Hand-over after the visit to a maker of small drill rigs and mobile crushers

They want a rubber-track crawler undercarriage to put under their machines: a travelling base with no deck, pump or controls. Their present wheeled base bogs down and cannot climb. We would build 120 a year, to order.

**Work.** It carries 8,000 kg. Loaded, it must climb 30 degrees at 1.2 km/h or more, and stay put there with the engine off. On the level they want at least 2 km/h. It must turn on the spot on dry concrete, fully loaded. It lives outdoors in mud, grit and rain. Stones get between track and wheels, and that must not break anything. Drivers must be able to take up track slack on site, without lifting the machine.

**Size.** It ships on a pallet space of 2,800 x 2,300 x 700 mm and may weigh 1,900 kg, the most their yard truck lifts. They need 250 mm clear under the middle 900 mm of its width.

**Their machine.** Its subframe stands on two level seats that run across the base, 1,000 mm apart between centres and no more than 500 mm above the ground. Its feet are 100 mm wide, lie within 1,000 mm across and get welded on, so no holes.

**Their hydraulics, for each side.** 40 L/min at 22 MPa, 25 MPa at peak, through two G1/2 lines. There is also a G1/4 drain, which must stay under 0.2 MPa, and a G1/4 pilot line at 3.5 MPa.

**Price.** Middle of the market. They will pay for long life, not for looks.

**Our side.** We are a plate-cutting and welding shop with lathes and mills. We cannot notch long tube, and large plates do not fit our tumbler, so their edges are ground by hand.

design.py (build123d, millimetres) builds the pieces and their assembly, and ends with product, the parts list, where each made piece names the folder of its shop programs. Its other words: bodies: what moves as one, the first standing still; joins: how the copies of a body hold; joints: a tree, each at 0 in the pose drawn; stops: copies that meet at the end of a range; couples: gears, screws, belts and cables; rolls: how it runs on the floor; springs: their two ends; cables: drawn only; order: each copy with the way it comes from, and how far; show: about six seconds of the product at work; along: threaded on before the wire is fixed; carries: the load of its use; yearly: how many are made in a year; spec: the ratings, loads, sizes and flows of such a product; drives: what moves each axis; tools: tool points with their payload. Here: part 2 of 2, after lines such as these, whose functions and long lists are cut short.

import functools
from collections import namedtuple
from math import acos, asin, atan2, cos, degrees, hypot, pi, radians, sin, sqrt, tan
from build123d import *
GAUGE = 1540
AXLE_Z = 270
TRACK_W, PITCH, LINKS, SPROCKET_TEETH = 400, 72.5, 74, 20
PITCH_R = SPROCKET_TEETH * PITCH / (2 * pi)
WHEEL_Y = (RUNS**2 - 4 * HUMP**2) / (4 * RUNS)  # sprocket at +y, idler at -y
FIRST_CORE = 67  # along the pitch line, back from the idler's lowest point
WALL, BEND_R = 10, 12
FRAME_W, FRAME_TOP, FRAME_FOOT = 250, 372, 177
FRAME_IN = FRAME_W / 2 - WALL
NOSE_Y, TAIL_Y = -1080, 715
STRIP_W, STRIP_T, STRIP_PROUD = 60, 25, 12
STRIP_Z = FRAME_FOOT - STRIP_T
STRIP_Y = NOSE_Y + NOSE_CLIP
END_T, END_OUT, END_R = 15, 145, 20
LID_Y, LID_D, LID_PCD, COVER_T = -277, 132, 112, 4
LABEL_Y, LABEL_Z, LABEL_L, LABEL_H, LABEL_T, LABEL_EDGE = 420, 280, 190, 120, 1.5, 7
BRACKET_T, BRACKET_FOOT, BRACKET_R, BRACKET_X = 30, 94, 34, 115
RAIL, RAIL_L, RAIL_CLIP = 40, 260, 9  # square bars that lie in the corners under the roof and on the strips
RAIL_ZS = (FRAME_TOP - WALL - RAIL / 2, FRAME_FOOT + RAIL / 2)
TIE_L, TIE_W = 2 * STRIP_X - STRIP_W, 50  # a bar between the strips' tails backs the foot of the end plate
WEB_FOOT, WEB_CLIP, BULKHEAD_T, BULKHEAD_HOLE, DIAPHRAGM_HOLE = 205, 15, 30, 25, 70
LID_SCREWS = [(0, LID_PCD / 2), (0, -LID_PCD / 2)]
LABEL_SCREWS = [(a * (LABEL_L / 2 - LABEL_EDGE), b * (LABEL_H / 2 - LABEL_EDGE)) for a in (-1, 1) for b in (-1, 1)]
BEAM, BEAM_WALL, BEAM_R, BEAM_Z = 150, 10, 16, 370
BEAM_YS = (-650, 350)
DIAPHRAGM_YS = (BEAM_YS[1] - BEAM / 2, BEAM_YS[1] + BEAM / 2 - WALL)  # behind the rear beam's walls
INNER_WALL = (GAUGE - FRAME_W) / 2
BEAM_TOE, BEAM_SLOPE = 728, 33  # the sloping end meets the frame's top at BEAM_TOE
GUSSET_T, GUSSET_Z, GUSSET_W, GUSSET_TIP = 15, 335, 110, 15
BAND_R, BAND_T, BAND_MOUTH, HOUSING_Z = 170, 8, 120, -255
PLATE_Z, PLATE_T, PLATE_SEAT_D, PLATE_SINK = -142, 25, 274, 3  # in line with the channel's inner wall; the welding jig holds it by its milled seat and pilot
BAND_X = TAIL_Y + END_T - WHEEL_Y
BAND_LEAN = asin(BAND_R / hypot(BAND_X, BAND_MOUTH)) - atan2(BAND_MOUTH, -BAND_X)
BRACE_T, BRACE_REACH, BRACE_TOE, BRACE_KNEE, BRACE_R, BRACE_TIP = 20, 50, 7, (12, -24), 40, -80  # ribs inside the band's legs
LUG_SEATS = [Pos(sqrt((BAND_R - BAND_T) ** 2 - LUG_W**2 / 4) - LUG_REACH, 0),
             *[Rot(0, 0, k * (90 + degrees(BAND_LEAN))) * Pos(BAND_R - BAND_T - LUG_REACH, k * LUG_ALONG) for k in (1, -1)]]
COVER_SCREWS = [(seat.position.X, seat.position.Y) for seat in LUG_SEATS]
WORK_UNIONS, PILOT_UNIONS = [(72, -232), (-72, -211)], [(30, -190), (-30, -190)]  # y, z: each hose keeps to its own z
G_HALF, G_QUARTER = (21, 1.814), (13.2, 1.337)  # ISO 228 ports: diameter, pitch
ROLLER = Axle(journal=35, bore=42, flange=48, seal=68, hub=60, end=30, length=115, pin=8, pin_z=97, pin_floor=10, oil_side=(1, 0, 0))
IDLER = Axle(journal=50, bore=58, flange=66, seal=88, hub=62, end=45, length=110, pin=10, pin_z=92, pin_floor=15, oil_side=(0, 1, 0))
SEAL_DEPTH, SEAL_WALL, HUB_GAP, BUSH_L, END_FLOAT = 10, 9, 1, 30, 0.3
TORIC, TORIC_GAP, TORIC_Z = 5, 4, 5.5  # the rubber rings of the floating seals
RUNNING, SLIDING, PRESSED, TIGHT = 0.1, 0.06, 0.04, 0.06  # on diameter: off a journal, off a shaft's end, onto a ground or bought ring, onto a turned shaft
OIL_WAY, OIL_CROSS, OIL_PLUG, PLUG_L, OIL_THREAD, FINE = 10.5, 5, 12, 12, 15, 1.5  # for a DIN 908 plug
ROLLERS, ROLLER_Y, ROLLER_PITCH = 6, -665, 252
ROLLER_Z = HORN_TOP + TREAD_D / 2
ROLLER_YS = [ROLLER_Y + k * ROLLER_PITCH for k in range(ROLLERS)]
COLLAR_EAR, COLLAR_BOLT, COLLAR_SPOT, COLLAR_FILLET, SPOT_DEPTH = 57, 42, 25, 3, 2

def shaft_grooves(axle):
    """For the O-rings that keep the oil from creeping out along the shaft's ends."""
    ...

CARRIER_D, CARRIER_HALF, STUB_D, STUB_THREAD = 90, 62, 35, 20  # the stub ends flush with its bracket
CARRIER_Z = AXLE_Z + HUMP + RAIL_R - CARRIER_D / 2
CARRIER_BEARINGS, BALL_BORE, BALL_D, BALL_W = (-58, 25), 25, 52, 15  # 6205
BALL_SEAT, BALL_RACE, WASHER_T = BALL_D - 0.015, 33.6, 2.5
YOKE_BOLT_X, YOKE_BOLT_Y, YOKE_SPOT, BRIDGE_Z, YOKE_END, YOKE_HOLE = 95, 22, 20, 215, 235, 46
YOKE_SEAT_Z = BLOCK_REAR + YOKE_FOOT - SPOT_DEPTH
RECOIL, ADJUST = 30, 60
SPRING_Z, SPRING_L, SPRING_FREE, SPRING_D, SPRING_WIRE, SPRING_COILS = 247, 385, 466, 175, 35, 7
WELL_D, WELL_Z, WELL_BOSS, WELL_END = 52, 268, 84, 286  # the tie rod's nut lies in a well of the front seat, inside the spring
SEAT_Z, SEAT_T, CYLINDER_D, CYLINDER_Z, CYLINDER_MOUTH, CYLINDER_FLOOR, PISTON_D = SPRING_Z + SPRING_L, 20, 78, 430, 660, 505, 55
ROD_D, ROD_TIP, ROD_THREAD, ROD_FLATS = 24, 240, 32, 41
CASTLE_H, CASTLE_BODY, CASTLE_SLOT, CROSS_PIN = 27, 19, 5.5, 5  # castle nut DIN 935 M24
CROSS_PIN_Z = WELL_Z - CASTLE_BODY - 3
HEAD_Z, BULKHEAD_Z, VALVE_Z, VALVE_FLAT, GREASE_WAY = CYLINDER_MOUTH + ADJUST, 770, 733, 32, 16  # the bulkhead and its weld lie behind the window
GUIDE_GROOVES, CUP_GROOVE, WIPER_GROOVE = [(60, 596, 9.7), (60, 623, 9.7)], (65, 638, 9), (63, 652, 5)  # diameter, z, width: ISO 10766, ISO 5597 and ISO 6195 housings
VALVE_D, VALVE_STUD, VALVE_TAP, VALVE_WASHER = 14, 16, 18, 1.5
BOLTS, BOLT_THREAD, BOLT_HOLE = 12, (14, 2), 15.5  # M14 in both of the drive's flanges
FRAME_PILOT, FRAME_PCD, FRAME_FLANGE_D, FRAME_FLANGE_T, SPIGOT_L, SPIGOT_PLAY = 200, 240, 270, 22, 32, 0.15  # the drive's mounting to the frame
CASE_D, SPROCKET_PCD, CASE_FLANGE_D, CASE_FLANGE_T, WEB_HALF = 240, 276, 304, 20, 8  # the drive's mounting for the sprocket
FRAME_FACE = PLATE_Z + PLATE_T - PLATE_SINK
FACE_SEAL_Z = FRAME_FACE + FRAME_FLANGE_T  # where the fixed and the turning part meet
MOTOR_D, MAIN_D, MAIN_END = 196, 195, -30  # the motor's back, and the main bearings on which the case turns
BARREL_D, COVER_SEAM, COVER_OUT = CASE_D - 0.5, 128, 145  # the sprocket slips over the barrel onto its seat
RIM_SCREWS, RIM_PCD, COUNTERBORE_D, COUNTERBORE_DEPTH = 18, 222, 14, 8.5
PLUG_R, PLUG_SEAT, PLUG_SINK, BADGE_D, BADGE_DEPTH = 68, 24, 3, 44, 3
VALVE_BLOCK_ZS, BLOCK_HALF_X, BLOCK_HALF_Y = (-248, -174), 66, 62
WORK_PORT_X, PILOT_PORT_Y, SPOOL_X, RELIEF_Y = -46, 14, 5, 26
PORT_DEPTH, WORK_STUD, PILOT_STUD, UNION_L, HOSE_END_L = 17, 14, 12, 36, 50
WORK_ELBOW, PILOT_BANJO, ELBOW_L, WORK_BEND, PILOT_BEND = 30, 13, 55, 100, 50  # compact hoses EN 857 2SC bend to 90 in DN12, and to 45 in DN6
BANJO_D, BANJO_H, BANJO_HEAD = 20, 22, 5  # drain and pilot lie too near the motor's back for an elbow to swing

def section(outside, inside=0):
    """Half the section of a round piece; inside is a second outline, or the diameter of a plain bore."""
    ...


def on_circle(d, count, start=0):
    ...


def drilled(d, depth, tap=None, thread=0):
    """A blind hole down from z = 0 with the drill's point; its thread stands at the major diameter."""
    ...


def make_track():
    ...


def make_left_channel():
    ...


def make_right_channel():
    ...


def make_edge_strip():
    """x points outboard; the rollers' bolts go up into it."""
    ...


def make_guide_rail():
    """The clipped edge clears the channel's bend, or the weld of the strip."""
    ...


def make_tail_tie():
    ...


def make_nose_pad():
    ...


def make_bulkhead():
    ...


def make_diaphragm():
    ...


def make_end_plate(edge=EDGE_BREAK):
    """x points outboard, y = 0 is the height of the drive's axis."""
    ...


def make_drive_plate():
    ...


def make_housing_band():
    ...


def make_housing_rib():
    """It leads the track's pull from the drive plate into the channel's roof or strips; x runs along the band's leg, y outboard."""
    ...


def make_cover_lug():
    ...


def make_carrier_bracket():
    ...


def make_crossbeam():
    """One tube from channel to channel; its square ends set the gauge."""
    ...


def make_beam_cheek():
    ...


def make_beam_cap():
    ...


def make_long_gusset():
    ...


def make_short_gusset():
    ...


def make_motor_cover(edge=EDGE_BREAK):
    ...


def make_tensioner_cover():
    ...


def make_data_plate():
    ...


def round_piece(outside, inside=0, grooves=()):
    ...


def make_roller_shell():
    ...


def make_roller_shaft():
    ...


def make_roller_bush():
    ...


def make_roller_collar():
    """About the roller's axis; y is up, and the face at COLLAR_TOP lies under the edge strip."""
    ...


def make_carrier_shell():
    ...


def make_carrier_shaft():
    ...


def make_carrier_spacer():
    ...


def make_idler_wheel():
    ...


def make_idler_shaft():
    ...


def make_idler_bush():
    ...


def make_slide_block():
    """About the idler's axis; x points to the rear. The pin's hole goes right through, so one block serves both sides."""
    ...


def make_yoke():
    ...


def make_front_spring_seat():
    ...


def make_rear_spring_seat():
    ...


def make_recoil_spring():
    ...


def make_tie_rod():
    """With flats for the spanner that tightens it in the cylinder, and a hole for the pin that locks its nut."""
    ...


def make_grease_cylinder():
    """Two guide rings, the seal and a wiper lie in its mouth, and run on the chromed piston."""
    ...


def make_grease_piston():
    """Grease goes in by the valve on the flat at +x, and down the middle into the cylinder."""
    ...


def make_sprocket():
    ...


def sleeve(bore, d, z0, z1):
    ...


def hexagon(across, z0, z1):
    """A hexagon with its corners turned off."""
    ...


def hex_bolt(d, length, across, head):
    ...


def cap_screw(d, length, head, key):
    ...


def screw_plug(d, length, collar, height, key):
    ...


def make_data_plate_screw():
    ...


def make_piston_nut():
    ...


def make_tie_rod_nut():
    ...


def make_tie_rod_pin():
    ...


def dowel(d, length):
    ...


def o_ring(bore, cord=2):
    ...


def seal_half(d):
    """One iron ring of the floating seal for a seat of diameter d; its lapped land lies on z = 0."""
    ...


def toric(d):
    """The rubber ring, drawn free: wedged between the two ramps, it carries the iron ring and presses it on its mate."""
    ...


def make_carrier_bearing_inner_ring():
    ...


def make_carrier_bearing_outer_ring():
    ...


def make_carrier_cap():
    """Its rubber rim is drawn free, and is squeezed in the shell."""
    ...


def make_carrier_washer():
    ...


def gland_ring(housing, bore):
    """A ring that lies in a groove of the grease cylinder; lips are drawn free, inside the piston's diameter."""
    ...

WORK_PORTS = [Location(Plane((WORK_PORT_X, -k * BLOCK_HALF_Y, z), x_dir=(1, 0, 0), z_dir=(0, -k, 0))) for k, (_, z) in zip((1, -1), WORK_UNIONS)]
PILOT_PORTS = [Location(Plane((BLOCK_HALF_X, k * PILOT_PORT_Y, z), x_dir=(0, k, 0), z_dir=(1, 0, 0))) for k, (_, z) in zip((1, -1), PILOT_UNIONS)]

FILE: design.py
def make_travel_drive_body():
    """The fixed part: the motor's housing with its spigot and flange, and the valve block with counterbalance spool, two relief valves and four ports."""
    (back, front), spigot, spigot_end = VALVE_BLOCK_ZS, FRAME_PILOT - SPIGOT_PLAY, FRAME_FACE - SPIGOT_L
    housing = [(MOTOR_D, front, 1), (MOTOR_D, spigot_end), (spigot, spigot_end, 1), (spigot, FRAME_FACE), (FRAME_FLANGE_D, FRAME_FACE, 1), (FRAME_FLANGE_D, FACE_SEAL_Z, 1),
               (MAIN_D - RUNNING, FACE_SEAL_Z), (MAIN_D - RUNNING, MAIN_END, 1)]
    with BuildPart() as part:
        with BuildSketch(Plane.XY.offset(back)):
            RectangleRounded(2 * BLOCK_HALF_X, 2 * BLOCK_HALF_Y, 10)
        extrude(amount=front - back)
        chamfer(part.edges().group_by(Axis.Z)[0], 2)
        revolve(section(housing), Axis.Z)
        with Locations(*on_circle(FRAME_PCD, BOLTS, 180 / BOLTS)):
            Hole(BOLT_THREAD[0] / 2)
        for k in (1, -1):
            add(Pos(SPOOL_X, k * BLOCK_HALF_Y, (back + front) / 2) * Rot(-k * 90, 0, 0) * hexagon(32, -2, 10))
            add(Pos(-BLOCK_HALF_X, k * RELIEF_Y, (back + front) / 2) * Rot(0, -90, 0) * hexagon(27, -2, 14))
        for places, (d, _) in ((WORK_PORTS, G_HALF), (PILOT_PORTS, G_QUARTER)):
            add([at * drilled(d / 2, 30, d, PORT_DEPTH) for at in places], mode=Mode.SUBTRACT)
    return part.part


def make_travel_drive_case():
    """The turning part: the gear case with the sprocket's flange and seat, and its end cover with screws and two oil plugs."""
    back, flange, floor = FACE_SEAL_Z + HUB_GAP, -WEB_HALF - CASE_FLANGE_T, MAIN_END + END_FLOAT
    outside = [(CASE_D, back, 1), (CASE_D, flange), (CASE_FLANGE_D, flange, 1), (CASE_FLANGE_D, -WEB_HALF, 1), (CASE_D - SLIDING, -WEB_HALF), (CASE_D - SLIDING, WEB_HALF + 2), (BARREL_D, WEB_HALF + 2.5),
               (BARREL_D, COVER_SEAM - 1), (BARREL_D - 2, COVER_SEAM), (BARREL_D, COVER_SEAM + 1), (BARREL_D, COVER_OUT, 0.5)]
    screws, plugs = on_circle(RIM_PCD, RIM_SCREWS), on_circle(2 * PLUG_R, 2, 90)
    screw, plug = cap_screw(8, 20, 13, 6), screw_plug(16, PLUG_L, 21, PLUG_SINK, 8)
    with BuildPart() as part:
        revolve(section(outside, [(MAIN_D, back, 1), (MAIN_D, floor), (0, floor), (0, COVER_OUT)]), Axis.Z)
        with Locations(*on_circle(SPROCKET_PCD, BOLTS, 180 / BOLTS)):
            Hole(BOLT_THREAD[0] / 2)
        with Locations((0, 0, COVER_OUT)):
            Hole(BADGE_D / 2, BADGE_DEPTH)
            with Locations(*screws):
                Hole(COUNTERBORE_D / 2, COUNTERBORE_DEPTH)
            with Locations(*plugs):
                CounterBoreHole(7, PLUG_SEAT / 2, PLUG_SINK, PLUG_L)
        add([Pos(x, y, COVER_OUT - COUNTERBORE_DEPTH) * screw for x, y in screws])
        add([Pos(x, y, COVER_OUT - PLUG_SINK) * plug for x, y in plugs])
    return part.part


def hose_end(thread, shank, across):
    """A screwed stud with the swivel nut and crimped sleeve of its hose."""
    d = thread[0]
    with BuildPart() as part:
        revolve(section([(d, -shank, 1), (d, 4), (d - 2, 4), (d - 2, 24), (d + 5, 24, 1), (d + 5, HOSE_END_L, 1)], d / 2), Axis.Z)
        for size, z0, z1 in ((across, 0, 8), (across - 2, 11, 23)):
            add(hexagon(size, z0, z1) - sleeve(0, d - 4, z0, z1))
    return part.part


def hose_elbow(thread, shank, across, height, banjo=False):
    """A stud elbow that is set by its lock nut, or a banjo ring under its hollow bolt, with the swivel nut and crimped sleeve of its hose along x."""
    d, branch = thread[0], Pos(0, 0, height) * Rot(0, 90, 0)
    with BuildPart() as part:
        if banjo:
            revolve(section([(d, -shank, 1), (d, 0), (BANJO_D, 0, 1), (BANJO_D, BANJO_H, 1)]), Axis.Z)
            add(hexagon(across, BANJO_H, BANJO_H + BANJO_HEAD))
        else:
            revolve(section([(d, -shank, 1), (d, 4), (d + 1, 4), (d + 1, height + d / 2 + 1, 2)]), Axis.Z)
            add(hexagon(across, 0, 8))
        add(branch * round_piece([(d - 2, 0), (d - 2, 29), (d + 5, 29, 1), (d + 5, ELBOW_L, 1)]))
        add(branch * hexagon(across - 2, 16, 28))
        add([sleeve(0, d / 2 + 1, -shank, height + d / 4 + 1), branch * sleeve(0, d / 2, 0, ELBOW_L)], mode=Mode.SUBTRACT)
    return part.part


def lock_nut(thread, across):
    with BuildPart() as part:
        add(hexagon(across, 0, 8))
        Hole(thread[0] / 2)
    return part.part


def make_grease_valve():
    with BuildPart() as part:
        revolve(section([(VALVE_D, -VALVE_STUD, 1), (VALVE_D, 2), (10, 2), (10, 40), (5, 42), (5, 45), (6.5, 46), (6.5, 48), (4, 50)]), Axis.Z)
        add(hexagon(19, 0, 32))
        add(sleeve(0, 2, -VALVE_STUD, 50), mode=Mode.SUBTRACT)
    return part.part


def make_grease_valve_washer():
    return sleeve(VALVE_D + 0.2, 18, 0, VALVE_WASHER)


# ================================================================ Places
SIDES = (-1, 1)
SIDE_NAMES = {-1: "left", 1: "right"}
ENDS = (Pos(), Rot(0, 180, 0))  # the two ends of a shaft


def across(side, y, z):
    """On an axis across the track: z points outboard and x to the rear."""
    return Location(Plane((side * GAUGE / 2, y, z), x_dir=(0, 1, 0), z_dir=(side, 0, 0)))


def upright(side, y, z):
    """The same with y up."""
    return Location(Plane((side * GAUGE / 2, y, z), x_dir=(0, side, 0), z_dir=(side, 0, 0)))


def along(side, y=-WHEEL_Y):
    """On the tensioner's axis: z points to the rear and x outboard."""
    return Location(Plane((side * GAUGE / 2, y, AXLE_Z), x_dir=(side, 0, 0), z_dir=(0, 1, 0)))


def crosswise(side, y):
    """A plate across the frame with y up and its thickness ahead of y."""
    return Location(Plane((side * GAUGE / 2, y, AXLE_Z), x_dir=(1, 0, 0), z_dir=(0, -1, 0)))


def sprocket_turn(side):
    """How far the sprocket is turned for its seats to meet the track's cores."""
    return side * degrees((FIRST_CORE - 2 * WHEEL_Y + PITCH / 2) % PITCH - PITCH / 2) / PITCH_R


def drive(side):
    return across(side, WHEEL_Y, AXLE_Z)


def output(side):
    """On the drive's axis, turned with the sprocket."""
    return drive(side) * Rot(0, 0, sprocket_turn(side))


def unions(side, places):
    return [drive(side) * Pos(BAND_X, y, z) * Rot(0, 90, 0) for y, z in places]


def gusset(side, y):
    return Location(Plane((side * INNER_WALL, y - BEAM / 2, GUSSET_Z + GUSSET_T * (side < 0)), x_dir=(-side, 0, 0), z_dir=(0, 0, side)))


ROLLER_AXES = [upright(side, y, ROLLER_Z) for side in SIDES for y in ROLLER_YS]
IDLER_AXES = [upright(side, -WHEEL_Y, AXLE_Z) for side in SIDES]
CARRIER_AXES = [across(side, 0, CARRIER_Z) for side in SIDES]
LIDS = [upright(side, LID_Y, AXLE_Z) * Pos(0, 0, FRAME_W / 2) for side in SIDES]
LABEL = upright(-1, LABEL_Y, LABEL_Z) * Pos(0, 0, FRAME_W / 2)
FLIP, UP = Rot(180, 0, 0), Rot(-90, 0, 0)
RAIL_SEATS = [Pos(a * (FRAME_IN - RAIL / 2), STRIP_Y + RAIL_L / 2, z) * Rot(0, 0, 90 - 90 * a) * Rot(0, turn, 0) for z, turn in zip(RAIL_ZS, (0, 90)) for a in (1, -1)]
RIB_SEATS = [Rot(0, 0, k * degrees(BAND_LEAN)) * Pos(0, k * (BAND_R - BAND_T - BRACE_T / 2) + BRACE_T / 2) * Rot(90, 0, 0) for k in (1, -1)]

if __name__ == "__main__":
    track, strip, rail, pad, bulkhead, diaphragm = make_track(), make_edge_strip(), make_guide_rail(), make_nose_pad(), make_bulkhead(), make_diaphragm()
    end_plate, drive_plate, band, cover_lug, bracket = make_end_plate(), make_drive_plate(), make_housing_band(), make_cover_lug(), make_carrier_bracket()
    beam, cap, long_gusset, short_gusset, tail_tie, housing_rib = make_crossbeam(), make_beam_cap(), make_long_gusset(), make_short_gusset(), make_tail_tie(), make_housing_rib()
    beam_cheek, motor_cover, lid = make_beam_cheek(), make_motor_cover(), make_tensioner_cover()
    shell, roller_shaft, roller_bush, collar, roller_seal = make_roller_shell(), make_roller_shaft(), make_roller_bush(), make_roller_collar(), seal_half(ROLLER.seal)
    wheel, idler_shaft, idler_bush, block, idler_seal = make_idler_wheel(), make_idler_shaft(), make_idler_bush(), make_slide_block(), seal_half(IDLER.seal)
    roller_toric, idler_toric = toric(ROLLER.seal), toric(IDLER.seal)
    carrier_shell, stub, spacer = make_carrier_shell(), make_carrier_shaft(), make_carrier_spacer()
    yoke, front_seat, rear_seat, spring = make_yoke(), make_front_spring_seat(), make_rear_spring_seat(), make_recoil_spring()
    tie_rod, cylinder, piston, valve, nut = make_tie_rod(), make_grease_cylinder(), make_grease_piston(), make_grease_valve(), make_piston_nut()
    castle_nut, cross_pin, valve_washer = make_tie_rod_nut(), make_tie_rod_pin(), make_grease_valve_washer()
    sprocket, drive_body, drive_case = make_sprocket(), make_travel_drive_body(), make_travel_drive_case()
    guide_ring, u_cup, wiper = gland_ring(GUIDE_GROOVES[0], PISTON_D), gland_ring(CUP_GROOVE, PISTON_D - 1.5), gland_ring(WIPER_GROOVE, PISTON_D - 1)
    ball_inner, ball_outer, end_cap, end_washer = make_carrier_bearing_inner_ring(), make_carrier_bearing_outer_ring(), make_carrier_cap(), make_carrier_washer()
    drive_bolt, sprocket_bolt, roller_bolt, end_bolt = hex_bolt(14, 40, 21, 8.8), hex_bolt(14, 35, 21, 8.8), hex_bolt(12, 50, 18, 7.5), hex_bolt(10, 20, 16, 6.4)
    long_screw, cover_screw, lid_screw = cap_screw(12, 45, 18, 10), cap_screw(8, 16, 13, 6), cap_screw(8, 12, 13, 6)
    label_screw, shaft_plug = make_data_plate_screw(), screw_plug(OIL_PLUG, PLUG_L, 17, 3, 6)
    roller_pin, idler_pin = dowel(ROLLER.pin, 18), dowel(IDLER.pin, 35)
    roller_o_ring, idler_o_ring = (o_ring(d - 4) for d in (ROLLER.end, IDLER.end))
    work_end, pilot_end = hose_elbow(G_HALF, WORK_STUD, 27, WORK_ELBOW), hose_elbow(G_QUARTER, PILOT_STUD, 19, PILOT_BANJO, banjo=True)
    work_union, pilot_union = hose_end(G_HALF, UNION_L, 27), hose_end(G_QUARTER, UNION_L, 19)
    work_nut, pilot_nut = lock_nut(G_HALF, 27), lock_nut(G_QUARTER, 19)
    assembly = Compound(children=[
        Pos(-GAUGE / 2, 0, 0) * make_left_channel(),  # Left channel-1
        Pos(GAUGE / 2, 0, 0) * make_right_channel(),  # Right channel-1
        *[Pos(s * GAUGE / 2, 0, STRIP_Z + STRIP_T / 2) * end * strip for s in SIDES for end in ENDS],  # Edge strip
        *[Pos(s * GAUGE / 2, TAIL_Y - TIE_W / 2, STRIP_Z + STRIP_T / 2) * tail_tie for s in SIDES],  # Tail tie
        *[Pos(s * GAUGE / 2, 0, 0) * seat * rail for s in SIDES for seat in RAIL_SEATS],  # Guide rail
        *[Pos(s * GAUGE / 2, 0, FRAME_TOP) * pad for s in SIDES],  # Nose pad
        *[crosswise(s, BULKHEAD_Z + BULKHEAD_T - WHEEL_Y) * bulkhead for s in SIDES],  # Bulkhead
        *[crosswise(s, y + WALL) * diaphragm for s in SIDES for y in DIAPHRAGM_YS],  # Diaphragm
        *[along(s, TAIL_Y) * end_plate for s in SIDES],  # End plate
        *[drive(s) * Pos(0, 0, PLATE_Z) * drive_plate for s in SIDES],  # Drive plate
        *[drive(s) * band for s in SIDES],  # Housing band
        *[drive(s) * seat * housing_rib for s in SIDES for seat in RIB_SEATS],  # Housing rib
        *[drive(s) * seat * Pos(0, 0, HOUSING_Z + COVER_T) * cover_lug for s in SIDES for seat in LUG_SEATS],  # Cover lug

        *[upright(s, 0, CARRIER_Z) * Pos(0, 0, -BRACKET_X) * Rot(0, 0, -90) * bracket for s in SIDES],  # Carrier bracket
        *[Pos(0, y, BEAM_Z) * beam for y in BEAM_YS],  # Crossbeam
        *[Pos(s * INNER_WALL, y, FRAME_TOP) * Rot(0, 0, 90 - 90 * s) * Pos(0, edge) * Rot(90, 0, 0) * beam_cheek for s in SIDES for y in BEAM_YS for edge in (BEAM / 2, BEAM_WALL - BEAM / 2)],  # Beam cheek
        *[Pos(s * BEAM_TOE, y, FRAME_TOP) * Rot(0, 0, 90 - 90 * s) * Rot(0, BEAM_SLOPE, 0) * cap for s in SIDES for y in BEAM_YS],  # Beam cap
        *[gusset(s, BEAM_YS[0]) * long_gusset for s in SIDES],  # Long gusset
        *[gusset(s, BEAM_YS[1]) * short_gusset for s in SIDES],  # Short gusset
        *[drive(s) * Pos(0, 0, HOUSING_Z) * motor_cover for s in SIDES],  # Motor cover
        *[drive(s) * Pos(x, y, HOUSING_Z) * FLIP * cover_screw for s in SIDES for x, y in COVER_SCREWS],  # Motor cover screw with thread lock
        *[at * lid for at in LIDS],  # Tensioner cover
        *[at * Pos(x, y, COVER_T) * lid_screw for at in LIDS for x, y in LID_SCREWS],  # Tensioner cover screw with thread lock
        LABEL * make_data_plate(),  # Data plate-1
        *[LABEL * Pos(x, y, LABEL_T) * label_screw for x, y in LABEL_SCREWS],  # Data plate screw with thread lock
        *[Pos(s * GAUGE / 2, 0, 0) * track for s in SIDES],  # Track
        *[at * shell for at in ROLLER_AXES],  # Roller shell
        *[at * roller_shaft for at in ROLLER_AXES],  # Roller shaft
        *[at * Pos(0, 0, z + w / 2) * roller_o_ring for at in ROLLER_AXES for _, z, w in shaft_grooves(ROLLER)],  # Roller O-ring
        *[at * Pos(0, 0, ROLLER.length) * shaft_plug for at in ROLLER_AXES],  # Roller plug
        *[at * end * Pos(0, 0, ROLLER.hub - SEAL_DEPTH) * roller_bush for at in ROLLER_AXES for end in ENDS],  # Roller bush
        *[at * end * Pos(0, 0, ROLLER.hub + HUB_GAP / 2) * FLIP * roller_seal for at in ROLLER_AXES for end in ENDS],  # Roller seal turning
        *[at * end * Pos(0, 0, ROLLER.hub + HUB_GAP / 2) * roller_seal for at in ROLLER_AXES for end in ENDS],  # Roller seal fixed
        *[at * end * Pos(0, 0, ROLLER.hub + HUB_GAP / 2) * half * Pos(0, 0, TORIC_Z) * roller_toric for at in ROLLER_AXES for end in ENDS for half in (FLIP, Pos())],  # Roller seal rubber
        *[at * end * collar for at in ROLLER_AXES for end in ENDS],  # Roller collar
        *[at * end * Pos(0, ROLLER.pin_floor, ROLLER.pin_z) * UP * roller_pin for at in ROLLER_AXES for end in ENDS],  # Roller pin
        *[at * end * Pos(k * COLLAR_BOLT, SPOT_DEPTH, ROLLER.pin_z) * UP * FLIP * roller_bolt for at in ROLLER_AXES for end in ENDS for k in (-1, 1)],  # Roller bolt
        *[at * carrier_shell for at in CARRIER_AXES],  # Carrier shell
        *[at * stub for at in CARRIER_AXES],  # Carrier shaft
        *[at * Pos(0, 0, z) * ball_inner for at in CARRIER_AXES for z in CARRIER_BEARINGS],  # Carrier bearing inner ring
        *[at * Pos(0, 0, z) * ball_outer for at in CARRIER_AXES for z in CARRIER_BEARINGS],  # Carrier bearing outer ring
        *[at * spacer for at in CARRIER_AXES],  # Carrier spacer
        *[at * Pos(0, 0, CARRIER_BEARINGS[1] + BALL_W) * end_washer for at in CARRIER_AXES],  # Carrier washer
        *[at * Pos(0, 0, CARRIER_BEARINGS[1] + BALL_W + WASHER_T) * end_bolt for at in CARRIER_AXES],  # Carrier bolt
        *[at * Pos(0, 0, CARRIER_HALF - 8) * end_cap for at in CARRIER_AXES],  # Carrier cap
        *[at * wheel for at in IDLER_AXES],  # Idler wheel
        *[at * idler_shaft for at in IDLER_AXES],  # Idler shaft
        *[at * Pos(0, 0, z + w / 2) * idler_o_ring for at in IDLER_AXES for _, z, w in shaft_grooves(IDLER)],  # Idler O-ring
        *[at * Pos(0, 0, IDLER.length) * shaft_plug for at in IDLER_AXES],  # Idler plug
        *[at * end * Pos(0, 0, IDLER.hub - SEAL_DEPTH) * idler_bush for at in IDLER_AXES for end in ENDS],  # Idler bush
        *[at * end * Pos(0, 0, IDLER.hub + HUB_GAP / 2) * FLIP * idler_seal for at in IDLER_AXES for end in ENDS],  # Idler seal turning
        *[at * end * Pos(0, 0, IDLER.hub + HUB_GAP / 2) * idler_seal for at in IDLER_AXES for end in ENDS],  # Idler seal fixed
        *[at * end * Pos(0, 0, IDLER.hub + HUB_GAP / 2) * half * Pos(0, 0, TORIC_Z) * idler_toric for at in IDLER_AXES for end in ENDS for half in (FLIP, Pos())],  # Idler seal rubber
        *[across(s, -WHEEL_Y, AXLE_Z) * end * block for s in SIDES for end in (Pos(), FLIP)],  # Slide block
        *[at * end * Pos(0, IDLER.pin_floor, IDLER.pin_z) * UP * idler_pin for at in IDLER_AXES for end in ENDS],  # Idler pin
        *[along(s) * yoke for s in SIDES],  # Yoke
        *[along(s) * Pos(a * YOKE_BOLT_X, b * YOKE_BOLT_Y, YOKE_SEAT_Z) * long_screw for s in SIDES for a in (1, -1) for b in (1, -1)],  # Yoke screw
        *[along(s) * front_seat for s in SIDES],  # Front spring seat
        *[along(s) * Pos(0, 0, SPRING_Z) * spring for s in SIDES],  # Recoil spring
        *[along(s) * rear_seat for s in SIDES],  # Rear spring seat
        *[along(s) * tie_rod for s in SIDES],  # Tie rod
        *[along(s) * Pos(0, 0, WELL_Z) * FLIP * castle_nut for s in SIDES],  # Tie rod nut
        *[along(s) * Pos(0, 0, CROSS_PIN_Z) * UP * cross_pin for s in SIDES],  # Tie rod pin
        *[along(s) * cylinder for s in SIDES],  # Grease cylinder
        *[along(s) * piston for s in SIDES],  # Grease piston
        *[along(s) * Pos(0, 0, z - GUIDE_GROOVES[0][1]) * guide_ring for s in SIDES for _, z, _ in GUIDE_GROOVES],  # Piston guide ring
        *[along(s) * u_cup for s in SIDES],  # Piston seal
        *[along(s) * wiper for s in SIDES],  # Piston wiper
        *[along(s) * Pos(0, 0, BULKHEAD_Z + BULKHEAD_T) * nut for s in SIDES],  # Piston nut
        *[along(s) * Pos(VALVE_FLAT, 0, VALVE_Z) * Rot(0, 90, 0) * valve_washer for s in SIDES],  # Grease valve washer
        *[along(s) * Pos(VALVE_FLAT + VALVE_WASHER, 0, VALVE_Z) * Rot(0, 90, 0) * valve for s in SIDES],  # Grease valve
        *[drive(s) * drive_body for s in SIDES],  # Travel drive body
        *[output(s) * drive_case for s in SIDES],  # Travel drive case
        *[drive(s) * Pos(x, y, PLATE_Z) * FLIP * drive_bolt for s in SIDES for x, y in on_circle(FRAME_PCD, BOLTS, 180 / BOLTS)],  # Drive bolt
        *[output(s) * sprocket for s in SIDES],  # Sprocket
        *[output(s) * Pos(x, y, WEB_HALF) * sprocket_bolt for s in SIDES for x, y in on_circle(SPROCKET_PCD, BOLTS, 180 / BOLTS)],  # Sprocket bolt
        *[drive(s) * at * work_end for s in SIDES for at in WORK_PORTS],  # Working hose end
        *[drive(s) * at * pilot_end for s in SIDES for at in PILOT_PORTS],  # Pilot hose end
        *[at * work_union for s in SIDES for at in unions(s, WORK_UNIONS)],  # Working union
        *[at * pilot_union for s in SIDES for at in unions(s, PILOT_UNIONS)],  # Pilot union
        *[at * Pos(0, 0, -END_T) * FLIP * work_nut for s in SIDES for at in unions(s, WORK_UNIONS)],  # Working union nut
        *[at * Pos(0, 0, -END_T) * FLIP * pilot_nut for s in SIDES for at in unions(s, PILOT_UNIONS)],  # Pilot union nut
    ])


# ================================================================ Product
GREY, BLACK, STEEL, ZINC = "#4b5b68 paint", "#1d1e20 paint", "steel", "zinc steel"
S355, CRMO, C45, IRON = "structural steel S355", "alloy steel 42CrMo4", "steel C45", "ductile iron"
# The channels are of the flanging grade S355MC, which bends to one thickness, and all 42CrMo4 comes quenched and tempered
# The travel drives come assembled, filled with gear oil and tested; their insides are not drawn
TRAVEL_DRIVE = "hydraulic track travel drive, 9000 N m at most: two-speed axial piston motor 53/34 mL for 25 MPa, planetary reducer 45.2:1, spring brake and counterbalance valve"
ROLLER_SEAL, IDLER_SEAL = "floating seal 50 x 68 x 18", "floating seal 70 x 88 x 18"  # named by bore, seat and fitted width


def thread(d, pitch, start, end, male=False):
    """A thread between two points, or two places on z."""
    start, end = ([0, 0, p] if isinstance(p, (int, float)) else list(p) for p in (start, end))
    return {"male": male, "d": d, "pitch": pitch, "from": start, "to": end}


def flange_threads(pcd, face, depth):
    """The tapped holes of one of the travel drive's flanges, from its bolting face."""
    return [thread(*BOLT_THREAD, (x, y, face), (x, y, face + depth)) for x, y in on_circle(pcd, BOLTS, 180 / BOLTS)]


def port_threads():
    return [thread(*size, xyz(at), xyz(at * Pos(0, 0, -PORT_DEPTH))) for places, size in ((WORK_PORTS, G_HALF), (PILOT_PORTS, G_QUARTER)) for at in places]


def made(name, material, finish, **more):
    return {name: {"folder": name.lower().replace(" ", "_"), "material": material, "finish": finish, **more}}


def bought(names, what, grams=None, material=STEEL, finish=None, **more):
    details = {"material": material, "grams": grams} if grams else {}
    return {name: {"bought": what, **details, **({"finish": finish} if finish else {}), **more} for name in names.split(", ")}


def some(name, each, k):
    """The k-th set of a piece's copies."""
    return [f"{name}-{k * each + n + 1}" for n in range(each)]


def put(copies, way, travel):
    return {"put": [copies] if isinstance(copies, str) else copies, "from": list(way), "travel": travel}


def group(name, first, steps, way, travel):
    return [{"group": name, "steps": [{"put": [first]}, *steps]}, put("@" + name, way, travel)]


def xyz(place):
    return [round(v, 3) for v in place.position]


def way(place):
    return [round(v, 6) for v in place.z_axis.direction]


ABOVE, BELOW, AHEAD, BEHIND, X = (0, 0, 1), (0, 0, -1), (0, -1, 0), (0, 1, 0), [1, 0, 0]
bodies, joins, joints, stops, couples, springs, cables, drives = {"frame": []}, [], [], [], [], [], [], []
welding, fitting = {}, []


def moving(name, copies, on, at, axis=X, kind="hinge", **more):
    bodies[name] = copies
    joints.append({"name": name, "type": kind, "on": on, "moves": name, "at": xyz(at), "axis": list(axis), **more})


def join(how, first, others):
    joins.extend([first, other, how] for other in ([others] if isinstance(others, str) else others))


def bushed(kind, wheel, ends, k, side):
    """Joins and steps that a bottom roller and an idler share; returns the turning copies too."""
    bushes, turning, fixed, pins = (some(f"{kind} {name}", 2, k) for name in ("bush", "seal turning", "seal fixed", "pin"))
    rubbers = some(f"{kind} seal rubber", 4, k)
    join("press", wheel, bushes + rubbers[::2])  # a seal's rubber ring is squeezed in its seat and grips by friction
    o_rings = [{"put": [copy], "in_place": "opened"} for copy in some(f"{kind} O-ring", 2, k)]
    steps = [put(bushes[0], (side, 0, 0), 45), put(bushes[1], (-side, 0, 0), 45), *group(f"{kind} shaft {k + 1}", f"{kind} shaft-{k + 1}", o_rings, (side, 0, 0), 200)]
    for n, out in enumerate((side, -side)):
        join("press", ends[n], [rubbers[2 * n + 1], pins[n]])  # the pin is only a light drive fit; the strip or rail over it keeps it in
        steps += [put([turning[n], fixed[n], *rubbers[2 * n:2 * n + 2]], (out, 0, 0), 70), put(ends[n], (out, 0, 0), 60), put(pins[n], ABOVE, 40)]
    return [wheel, *bushes, *turning, *rubbers[::2]], steps + [put(f"{kind} plug-{k + 1}", (side, 0, 0), 20)]


def hose(side, d, z, points):
    """A hose in a plane across the drive's axis; points are x, y and the way it runs there."""
    at = drive(side)
    cables.append({"d": d, "finish": "black rubber", "through": [["frame", xyz(at * Pos(x, y, z)), [0, dx, side * dy]] for x, y, dx, dy in points]})


for i, side in enumerate(SIDES):
    hand, out, inward = SIDE_NAMES[side], (side, 0, 0), (-side, 0, 0)
    one, many = (lambda name: f"{name}-{i + 1}"), (lambda name, each: some(name, each, i))

    # Frame: MAG welded and painted as one; the fillet beads stand proud and are not drawn
    frame, rails, ribs = f"{hand.title()} channel-1", many("Guide rail", 4), many("Housing rib", 2)
    join("weld", frame, [*rails, *many("Edge strip", 2), *many("Diaphragm", 2), *some("Crossbeam", 2, 0), *map(one, ("Bulkhead", "Nose pad", "End plate", "Carrier bracket", "Long gusset", "Short gusset"))])
    join("weld", one("End plate"), [one("Drive plate"), one("Housing band"), one("Tail tie"), *ribs, *many("Edge strip", 2)])
    join("weld", one("Housing band"), [one("Drive plate"), *ribs, *many("Cover lug", 3)])
    join("weld", one("Drive plate"), ribs)
    join("weld", frame, many("Beam cheek", 4) + many("Beam cap", 2))
    for strip_copy, rail_copy in zip(many("Edge strip", 2), rails[2:]):
        join("weld", strip_copy, [rail_copy, one("Tail tie")])
    for n, (cap_copy, gusset_copy) in enumerate(zip(many("Beam cap", 2), (one("Long gusset"), one("Short gusset")))):
        join("weld", f"Crossbeam-{n + 1}", [*some("Beam cheek", 2, 2 * i + n), cap_copy, gusset_copy])
        join("weld", cap_copy, some("Beam cheek", 2, 2 * i + n))
    welding[side] = [put(rails[:2], BELOW, 200), put([one("Bulkhead"), *many("Diaphragm", 2)], BELOW, 220), put(many("Edge strip", 2), BELOW, 30), put(rails[2:], AHEAD, 320), put(one("Tail tie"), BELOW, 30),
                     put(one("Nose pad"), ABOVE, 30), put(one("End plate"), BEHIND, 30), put(one("Drive plate"), BEHIND, 30), put(ribs, BEHIND, 30), put(one("Housing band"), inward, 80),
                     put(many("Cover lug", 3), inward, 30), put(one("Carrier bracket"), ABOVE, 30)]

    # Tensioner: the grease, shut in by the valve, sets the adjuster; the spring, shortened in a press, holds its front seat against the tie rod's pinned nut
    # A new track ends the adjuster's travel at 0; it goes 25 further forward as the track wears, and slides out once the track is off
    adjuster, recoil, idler_axis = f"{hand} adjuster", f"{hand} recoil", IDLER_AXES[i]
    gland = [*many("Piston guide ring", 2), one("Piston seal"), one("Piston wiper")]
    turning, steps = bushed("Idler", one("Idler wheel"), many("Slide block", 2), i, side)
    moving(adjuster, [*map(one, ("Grease cylinder", "Rear spring seat", "Tie rod", "Tie rod nut", "Tie rod pin")), *gland], "frame", along(side) * Pos(0, 0, CYLINDER_MOUTH), BEHIND, "slide", range=[0, ADJUST], holds_by="load")
    moving(recoil, [*map(one, ("Yoke", "Front spring seat", "Recoil spring", "Idler shaft", "Idler plug")), *many("Idler O-ring", 2), *many("Slide block", 2), *many("Idler seal fixed", 2), *many("Idler seal rubber", 4)[1::2], *many("Idler pin", 2), *many("Yoke screw", 4)],
           adjuster, along(side) * Pos(0, 0, SPRING_Z), BEHIND, "slide", range=[0, RECOIL])
    moving(f"{hand} idler", turning, recoil, idler_axis)
    join("press", one("Yoke"), one("Front spring seat"))
    join("press", one("Grease cylinder"), one("Rear spring seat"))
    join("press", one("Tie rod"), one("Tie rod pin"))
    stops += [{"joint": adjuster, "at": ADJUST, "between": [one("Grease cylinder"), one("Grease piston")]},
              {"joint": recoil, "at": 0, "between": [one("Front spring seat"), one("Tie rod nut")]}, {"joint": recoil, "at": RECOIL, "between": [one("Front spring seat"), one("Tie rod")]}]
    springs.append({"copy": one("Recoil spring"), "from": [recoil, xyz(along(side) * Pos(0, 0, SPRING_Z))], "to": [adjuster, xyz(along(side) * Pos(0, 0, SEAT_Z))]})
    spring_pack = group(f"{hand} spring pack", one("Grease cylinder"), [
        *[{"put": [copy], "in_place": "opened"} for copy in gland], put(one("Rear spring seat"), AHEAD, 230), put(one("Tie rod"), AHEAD, 40), put(one("Recoil spring"), AHEAD, 400),
        put(one("Front spring seat"), AHEAD, 60), put(one("Tie rod nut"), AHEAD, 50),
        {**put(one("Tie rod pin"), ABOVE, 45), "aside": {one("Front spring seat"): [0, RECOIL - 2, 0]}}, put(one("Yoke"), AHEAD, 20)], BEHIND, 150)
    fitting += [put(one("Grease piston"), AHEAD, 930), put(one("Piston nut"), BEHIND, 40),
                put(one("Grease valve washer"), out, 110), put(one("Grease valve"), out, 110),
                *group(f"{hand} tensioner", one("Idler wheel"), [*steps, *spring_pack, put(many("Yoke screw", 4), BEHIND, 50)], AHEAD, 800)]

    # Bottom rollers and carrier roller
    for n in range(ROLLERS):
        k, name = i * ROLLERS + n, f"{hand} roller {n + 1}"
        turning, steps = bushed("Roller", f"Roller shell-{k + 1}", some("Roller collar", 2, k), k, side)
        moving(name, turning, "frame", ROLLER_AXES[k])
        fitting += group(name, turning[0], steps, BELOW, 80)
    fitting.append(put(many("Roller bolt", 4 * ROLLERS), BELOW, 45))
    inner_rings, outer_rings = many("Carrier bearing inner ring", 2), many("Carrier bearing outer ring", 2)
    moving(f"{hand} carrier roller", [one("Carrier shell"), one("Carrier cap"), *outer_rings], "frame", CARRIER_AXES[i])
    join("press", one("Carrier shell"), [*outer_rings, one("Carrier cap")])
    join("press", one("Carrier shaft"), one("Carrier bracket"))
    fitting += [put(one("Carrier shaft"), out, 40),
                *group(f"{hand} carrier roller", one("Carrier shell"), [put([inner_rings[0], outer_rings[0]], inward, 25), put(one("Carrier spacer"), out, 110), put([inner_rings[1], outer_rings[1]], out, 45)], out, 110),
                put(one("Carrier washer"), out, 30), put(one("Carrier bolt"), out, 45), put(one("Carrier cap"), out, 15)]

    # Travel drive: its body is bolted to the drive plate, and the sprocket to its case
    wheel_joint, unit = f"{hand} sprocket", [one("Travel drive body"), one("Travel drive case")]
    moving(wheel_joint, [one("Sprocket"), one("Travel drive case"), *many("Sprocket bolt", BOLTS)], "frame", drive(side))
    couples += [{"follows": f"{hand} {name}", "drive": wheel_joint, "between": [copy, one("Sprocket")], "belt": one("Track")}
                for name, copy in (("idler", one("Idler wheel")), ("carrier roller", one("Carrier shell")), *((f"roller {n + 1}", copy) for n, copy in enumerate(many("Roller shell", ROLLERS))))]
    drives.append({"joint": wheel_joint, "by": unit, "rated": 7300, "peak": 8300, "speed": 152, "brake": True})  # the torques hold in low range, at 87% efficiency and 98 degrees a second; high range gives this speed at 4,700 N m
    fitting += [
        {"group": f"{hand} drive", "steps": [{"put": unit}, put(one("Sprocket"), out, 170), put(many("Sprocket bolt", BOLTS), out, 40)]}, put(f"@{hand} drive", out, 380),
        put(many("Drive bolt", BOLTS), inward, 220),
        *[{"put": [copy], "path": [[16 * v for v in way(drive(side) * port)], [-side * 100, 0, 0]]}
          for copy, port in zip(many("Pilot hose end", 2) + many("Working hose end", 2), PILOT_PORTS + WORK_PORTS)],
        *[{"put": many(f"{line} union", 2), "path": [[0, 40, 0], [-side * 100, 0, 0]]} for line in ("Pilot", "Working")],
        put(many("Working union nut", 2) + many("Pilot union nut", 2), AHEAD, 25),
        {"put": [one("Track")], "in_place": "threaded"},  # levered over the sprocket and the drawn-back idler
        put(one("Motor cover"), inward, 15), put(many("Motor cover screw with thread lock", 3), inward, 20), put(one("Tensioner cover"), out, 15), put(many("Tensioner cover screw with thread lock", 2), out, 20)]

    # Hoses, from the four unions a side that the host connects to, on to the motor; there are no electrics
    #   working lines A and B: host's travel valve, 25 MPa, 40 L/min, DN12, to the counterbalance valve, which also frees the brake
    #   case drain: to the host's tank, 0.2 MPa at most, DN6; speed pilot: host's two-speed valve, 3.5 MPa, DN6
    #   the host's stop button cuts its pilot oil: the travel valves centre and both brakes close
    # Each hose loops round the valve block to its elbow or banjo, which gives it slack for fitting and for its change of length under pressure
    start, loop_x, pilot_x, pilot_y = BAND_X + HOSE_END_L, WORK_PORT_X + ELBOW_L, BLOCK_HALF_X + PILOT_BANJO, PILOT_PORT_Y + ELBOW_L
    for k, (work_y, work_z), (union_y, pilot_z) in zip((1, -1), WORK_UNIONS, PILOT_UNIONS):
        centre = WORK_BEND - BLOCK_HALF_Y - WORK_ELBOW
        half_turn = [(loop_x + WORK_BEND * sin(a), k * (centre + WORK_BEND * cos(a)), cos(a), -k * sin(a)) for a in (n * pi / 4 for n in range(5))]
        quarter_turn = [(pilot_x - PILOT_BEND * (1 - sin(a)), k * (pilot_y + PILOT_BEND * cos(a)), cos(a), -k * sin(a)) for a in (n * pi / 4 for n in range(3))]
        hose(side, 20, work_z, [(start, work_y, 1, 0), *half_turn])
        hose(side, 13, pilot_z, [(start, union_y, 1, 0), *quarter_turn])

# Bolts and cap screws are class 10.9 or better, M12 tightened to 120 N m and M14 to 195; all screws, the tie rods and the piston nuts get thread lock
product = {
    "name": "Rubber-track crawler undercarriage",
    "yearly": 120,
    "pieces": {
        **{name: details for piece in ("Left channel", "Right channel", "Edge strip", "Guide rail", "Nose pad", "Bulkhead", "Diaphragm", "End plate", "Drive plate", "Housing band", "Cover lug", "Carrier bracket",
                                       "Housing rib", "Tail tie", "Crossbeam", "Beam cheek", "Beam cap", "Long gusset", "Short gusset", "Motor cover", "Tensioner cover") for name, details in made(piece, S355, GREY).items()},
        **made("Data plate", "aluminium 5052-H32", "#3fa66a paint"),
        **made("Roller shell", C45, BLACK), **made("Roller shaft", CRMO, STEEL), **made("Roller bush", "phosphor bronze", "bronze"), **made("Roller collar", IRON, BLACK),
        **made("Carrier shell", C45, GREY), **made("Carrier shaft", C45, GREY), **made("Carrier spacer", S355, STEEL),
        **made("Idler wheel", CRMO, BLACK), **made("Idler shaft", CRMO, STEEL), **made("Idler bush", "phosphor bronze", "bronze"), **made("Slide block", C45, "blackened steel"),
        **made("Yoke", S355, BLACK), **made("Front spring seat", C45, BLACK), **made("Rear spring seat", C45, BLACK), **made("Recoil spring", "spring steel", BLACK),
        **made("Tie rod", CRMO, ZINC, threads=[thread(ROD_D, 3, ROD_TIP, WELL_Z, True), thread(ROD_D, 3, CYLINDER_Z + 6, CYLINDER_Z + ROD_THREAD, True)]),
        **made("Grease cylinder", C45, BLACK, threads=[thread(ROD_D, 3, CYLINDER_Z, CYLINDER_Z + ROD_THREAD + 2)]), **made("Grease piston", C45, "chrome"),
        **made("Sprocket", CRMO, BLACK),
        **bought("Track", "rubber track 400 x 72.5 x 74, endless, with forged cores and steel cords", 240000, "rubber NR", "#4a4b4c rubber"),
        **bought("Travel drive body", TRAVEL_DRIVE, 38000, finish=BLACK, threads=flange_threads(FRAME_PCD, FRAME_FACE, FRAME_FLANGE_T) + port_threads()),
        **bought("Travel drive case", TRAVEL_DRIVE, 37000, finish="#34363a paint", threads=flange_threads(SPROCKET_PCD, -WEB_HALF, -CASE_FLANGE_T)),
        **bought("Roller seal fixed, Roller seal turning", ROLLER_SEAL, 58), **bought("Roller seal rubber", ROLLER_SEAL, 5, "rubber NBR", "black rubber"),
        **bought("Idler seal fixed, Idler seal turning", IDLER_SEAL, 80), **bought("Idler seal rubber", IDLER_SEAL, 6, "rubber NBR", "black rubber"),
        **bought("Carrier bearing inner ring, Carrier bearing outer ring", "BEARING 6205"),  # the sealed kind, 2RS
        **bought("Carrier washer", "large washer ISO 7093 M10", 12, finish=ZINC), **bought("Carrier cap", "sealing end cap VK 52 x 7, rubber over steel", 20, "rubber NBR", "black rubber"),
        **bought("Piston seal", "rod U-cup seal 55 x 65 x 9, polyurethane", 8, "TPU", "#2b5fa8 plastic"), **bought("Piston wiper", "rod wiper 55 x 63 x 5, polyurethane", 4, "TPU", "#2b5fa8 plastic"),
        **bought("Piston guide ring", "split rod guide ring 55 x 60 x 9.5, fabric and resin", 6, "phenolic laminate", "#8a5a2b plastic"),
        **{f"{name} O-ring": {"bought": f"ORING {d - 4}x2"} for name, d in (("Roller", ROLLER.end), ("Idler", IDLER.end))},  # NBR
        **bought("Grease valve", "track adjuster grease valve M14 x 1.5", 80, finish=ZINC, threads=[thread(VALVE_D, FINE, 0, -VALVE_STUD, True)]),
        **bought("Grease valve washer", "copper sealing ring DIN 7603 A 14 x 18 x 1.5", 1.3, "copper"),
        **bought("Roller plug, Idler plug", "screw plug DIN 908 M12 x 1.5 with captive seal", 11, finish=ZINC, threads=[thread(OIL_PLUG, FINE, 0, -PLUG_L, True)]),
        **bought("Working hose end", "hose end DN12 on adjustable stud elbow G1/2 with captive seal", 170, finish=ZINC, threads=[thread(*G_HALF, 0, -WORK_STUD, True)]),
        **bought("Pilot hose end", "hose end DN6 on banjo fitting G1/4 with captive seals", 120, finish=ZINC, threads=[thread(*G_QUARTER, 0, -PILOT_STUD, True)]),
        **bought("Working union", "bulkhead union G1/2 with hose end DN12", 220, finish=ZINC, threads=[thread(*G_HALF, 0, -UNION_L, True)]),
        **bought("Pilot union", "bulkhead union G1/4 with hose end DN6", 95, finish=ZINC, threads=[thread(*G_QUARTER, 0, -UNION_L, True)]),
        **bought("Working union nut", "bulkhead lock nut G1/2", 18, finish=ZINC, threads=[thread(*G_HALF, 0, 8)]),
        **bought("Pilot union nut", "bulkhead lock nut G1/4", 11, finish=ZINC, threads=[thread(*G_QUARTER, 0, 8)]),
        **bought("Drive bolt", "ISO4017 M14x40"), **bought("Sprocket bolt", "ISO4017 M14x35", finish="blackened steel"), **bought("Roller bolt", "ISO4017 M12x50", finish="blackened steel"),
        **bought("Carrier bolt", "ISO4017 M10x20"), **bought("Yoke screw", "ISO4762 M12x45"),
        **bought("Motor cover screw with thread lock", "ISO4762 M8x16", finish="blackened steel"), **bought("Tensioner cover screw with thread lock", "ISO4762 M8x12", finish="blackened steel"),
        **bought("Data plate screw with thread lock", "ISO7380 M4x8"), **bought("Piston nut", "ISO4032 M24"),
        **bought("Roller pin", "ISO2338 8x18"), **bought("Idler pin", "ISO2338 10x35"), **bought("Tie rod pin", "spring pin ISO 8752 5 x 36", 3.5),
        **bought("Tie rod nut", "castle nut DIN 935 M24, class 10", 125, finish=ZINC, threads=[thread(ROD_D, 3, 0, CASTLE_BODY)]),
    },
    "bodies": bodies, "joins": joins, "joints": joints, "stops": stops, "couples": couples, "springs": springs, "cables": cables, "drives": drives,
    "rolls": {"along": list(AHEAD), "wheels": [[f"{SIDE_NAMES[side]} sprocket", f"Sprocket-{i + 1}"] for i, side in enumerate(SIDES)]},
    "order": [{"put": ["Left channel-1"]}, *welding[-1], put(some("Crossbeam", 2, 0), ABOVE, 90), *group("right frame", "Right channel-1", welding[1], X, 100),
              put(some("Beam cheek", 8, 0), ABOVE, 70), put(some("Beam cap", 4, 0), ABOVE, 30), put(some("Long gusset", 2, 0) + some("Short gusset", 2, 0), ABOVE, 130),
              *fitting, put("Data plate-1", (-1, 0, 0), 10), put(some("Data plate screw with thread lock", 4, 0), (-1, 0, 0), 12)],
    "show": [{"move": {"roll": 900}, "seconds": 2.5}, {"move": {"left recoil": RECOIL, "right recoil": RECOIL}, "seconds": 0.5}, {"move": {"left recoil": 0, "right recoil": 0}, "seconds": 0.5},
             {"move": {"roll": 0}, "seconds": 2.5}],
    "tools": [{"on": "Crossbeam-1", "at": [0, BEAM_YS[0], BEAM_Z + BEAM / 2], "payload_kg": 4000}, {"on": "Crossbeam-2", "at": [0, BEAM_YS[1], BEAM_Z + BEAM / 2], "payload_kg": 4000}],
    "carries": [{"on": some("Crossbeam", 2, 0), "newtons": 78500}],
    "spec": {"grams": 1700000, "size": [GAUGE + TRACK_W, 2500, 580], "use": "vehicle, outdoor",
             "loads": [{"on": f"Idler wheel-{n}", "newtons": 63000, "way": list(BEHIND)} for n in (1, 2)]},  # both runs of a track at full pull in reverse
}
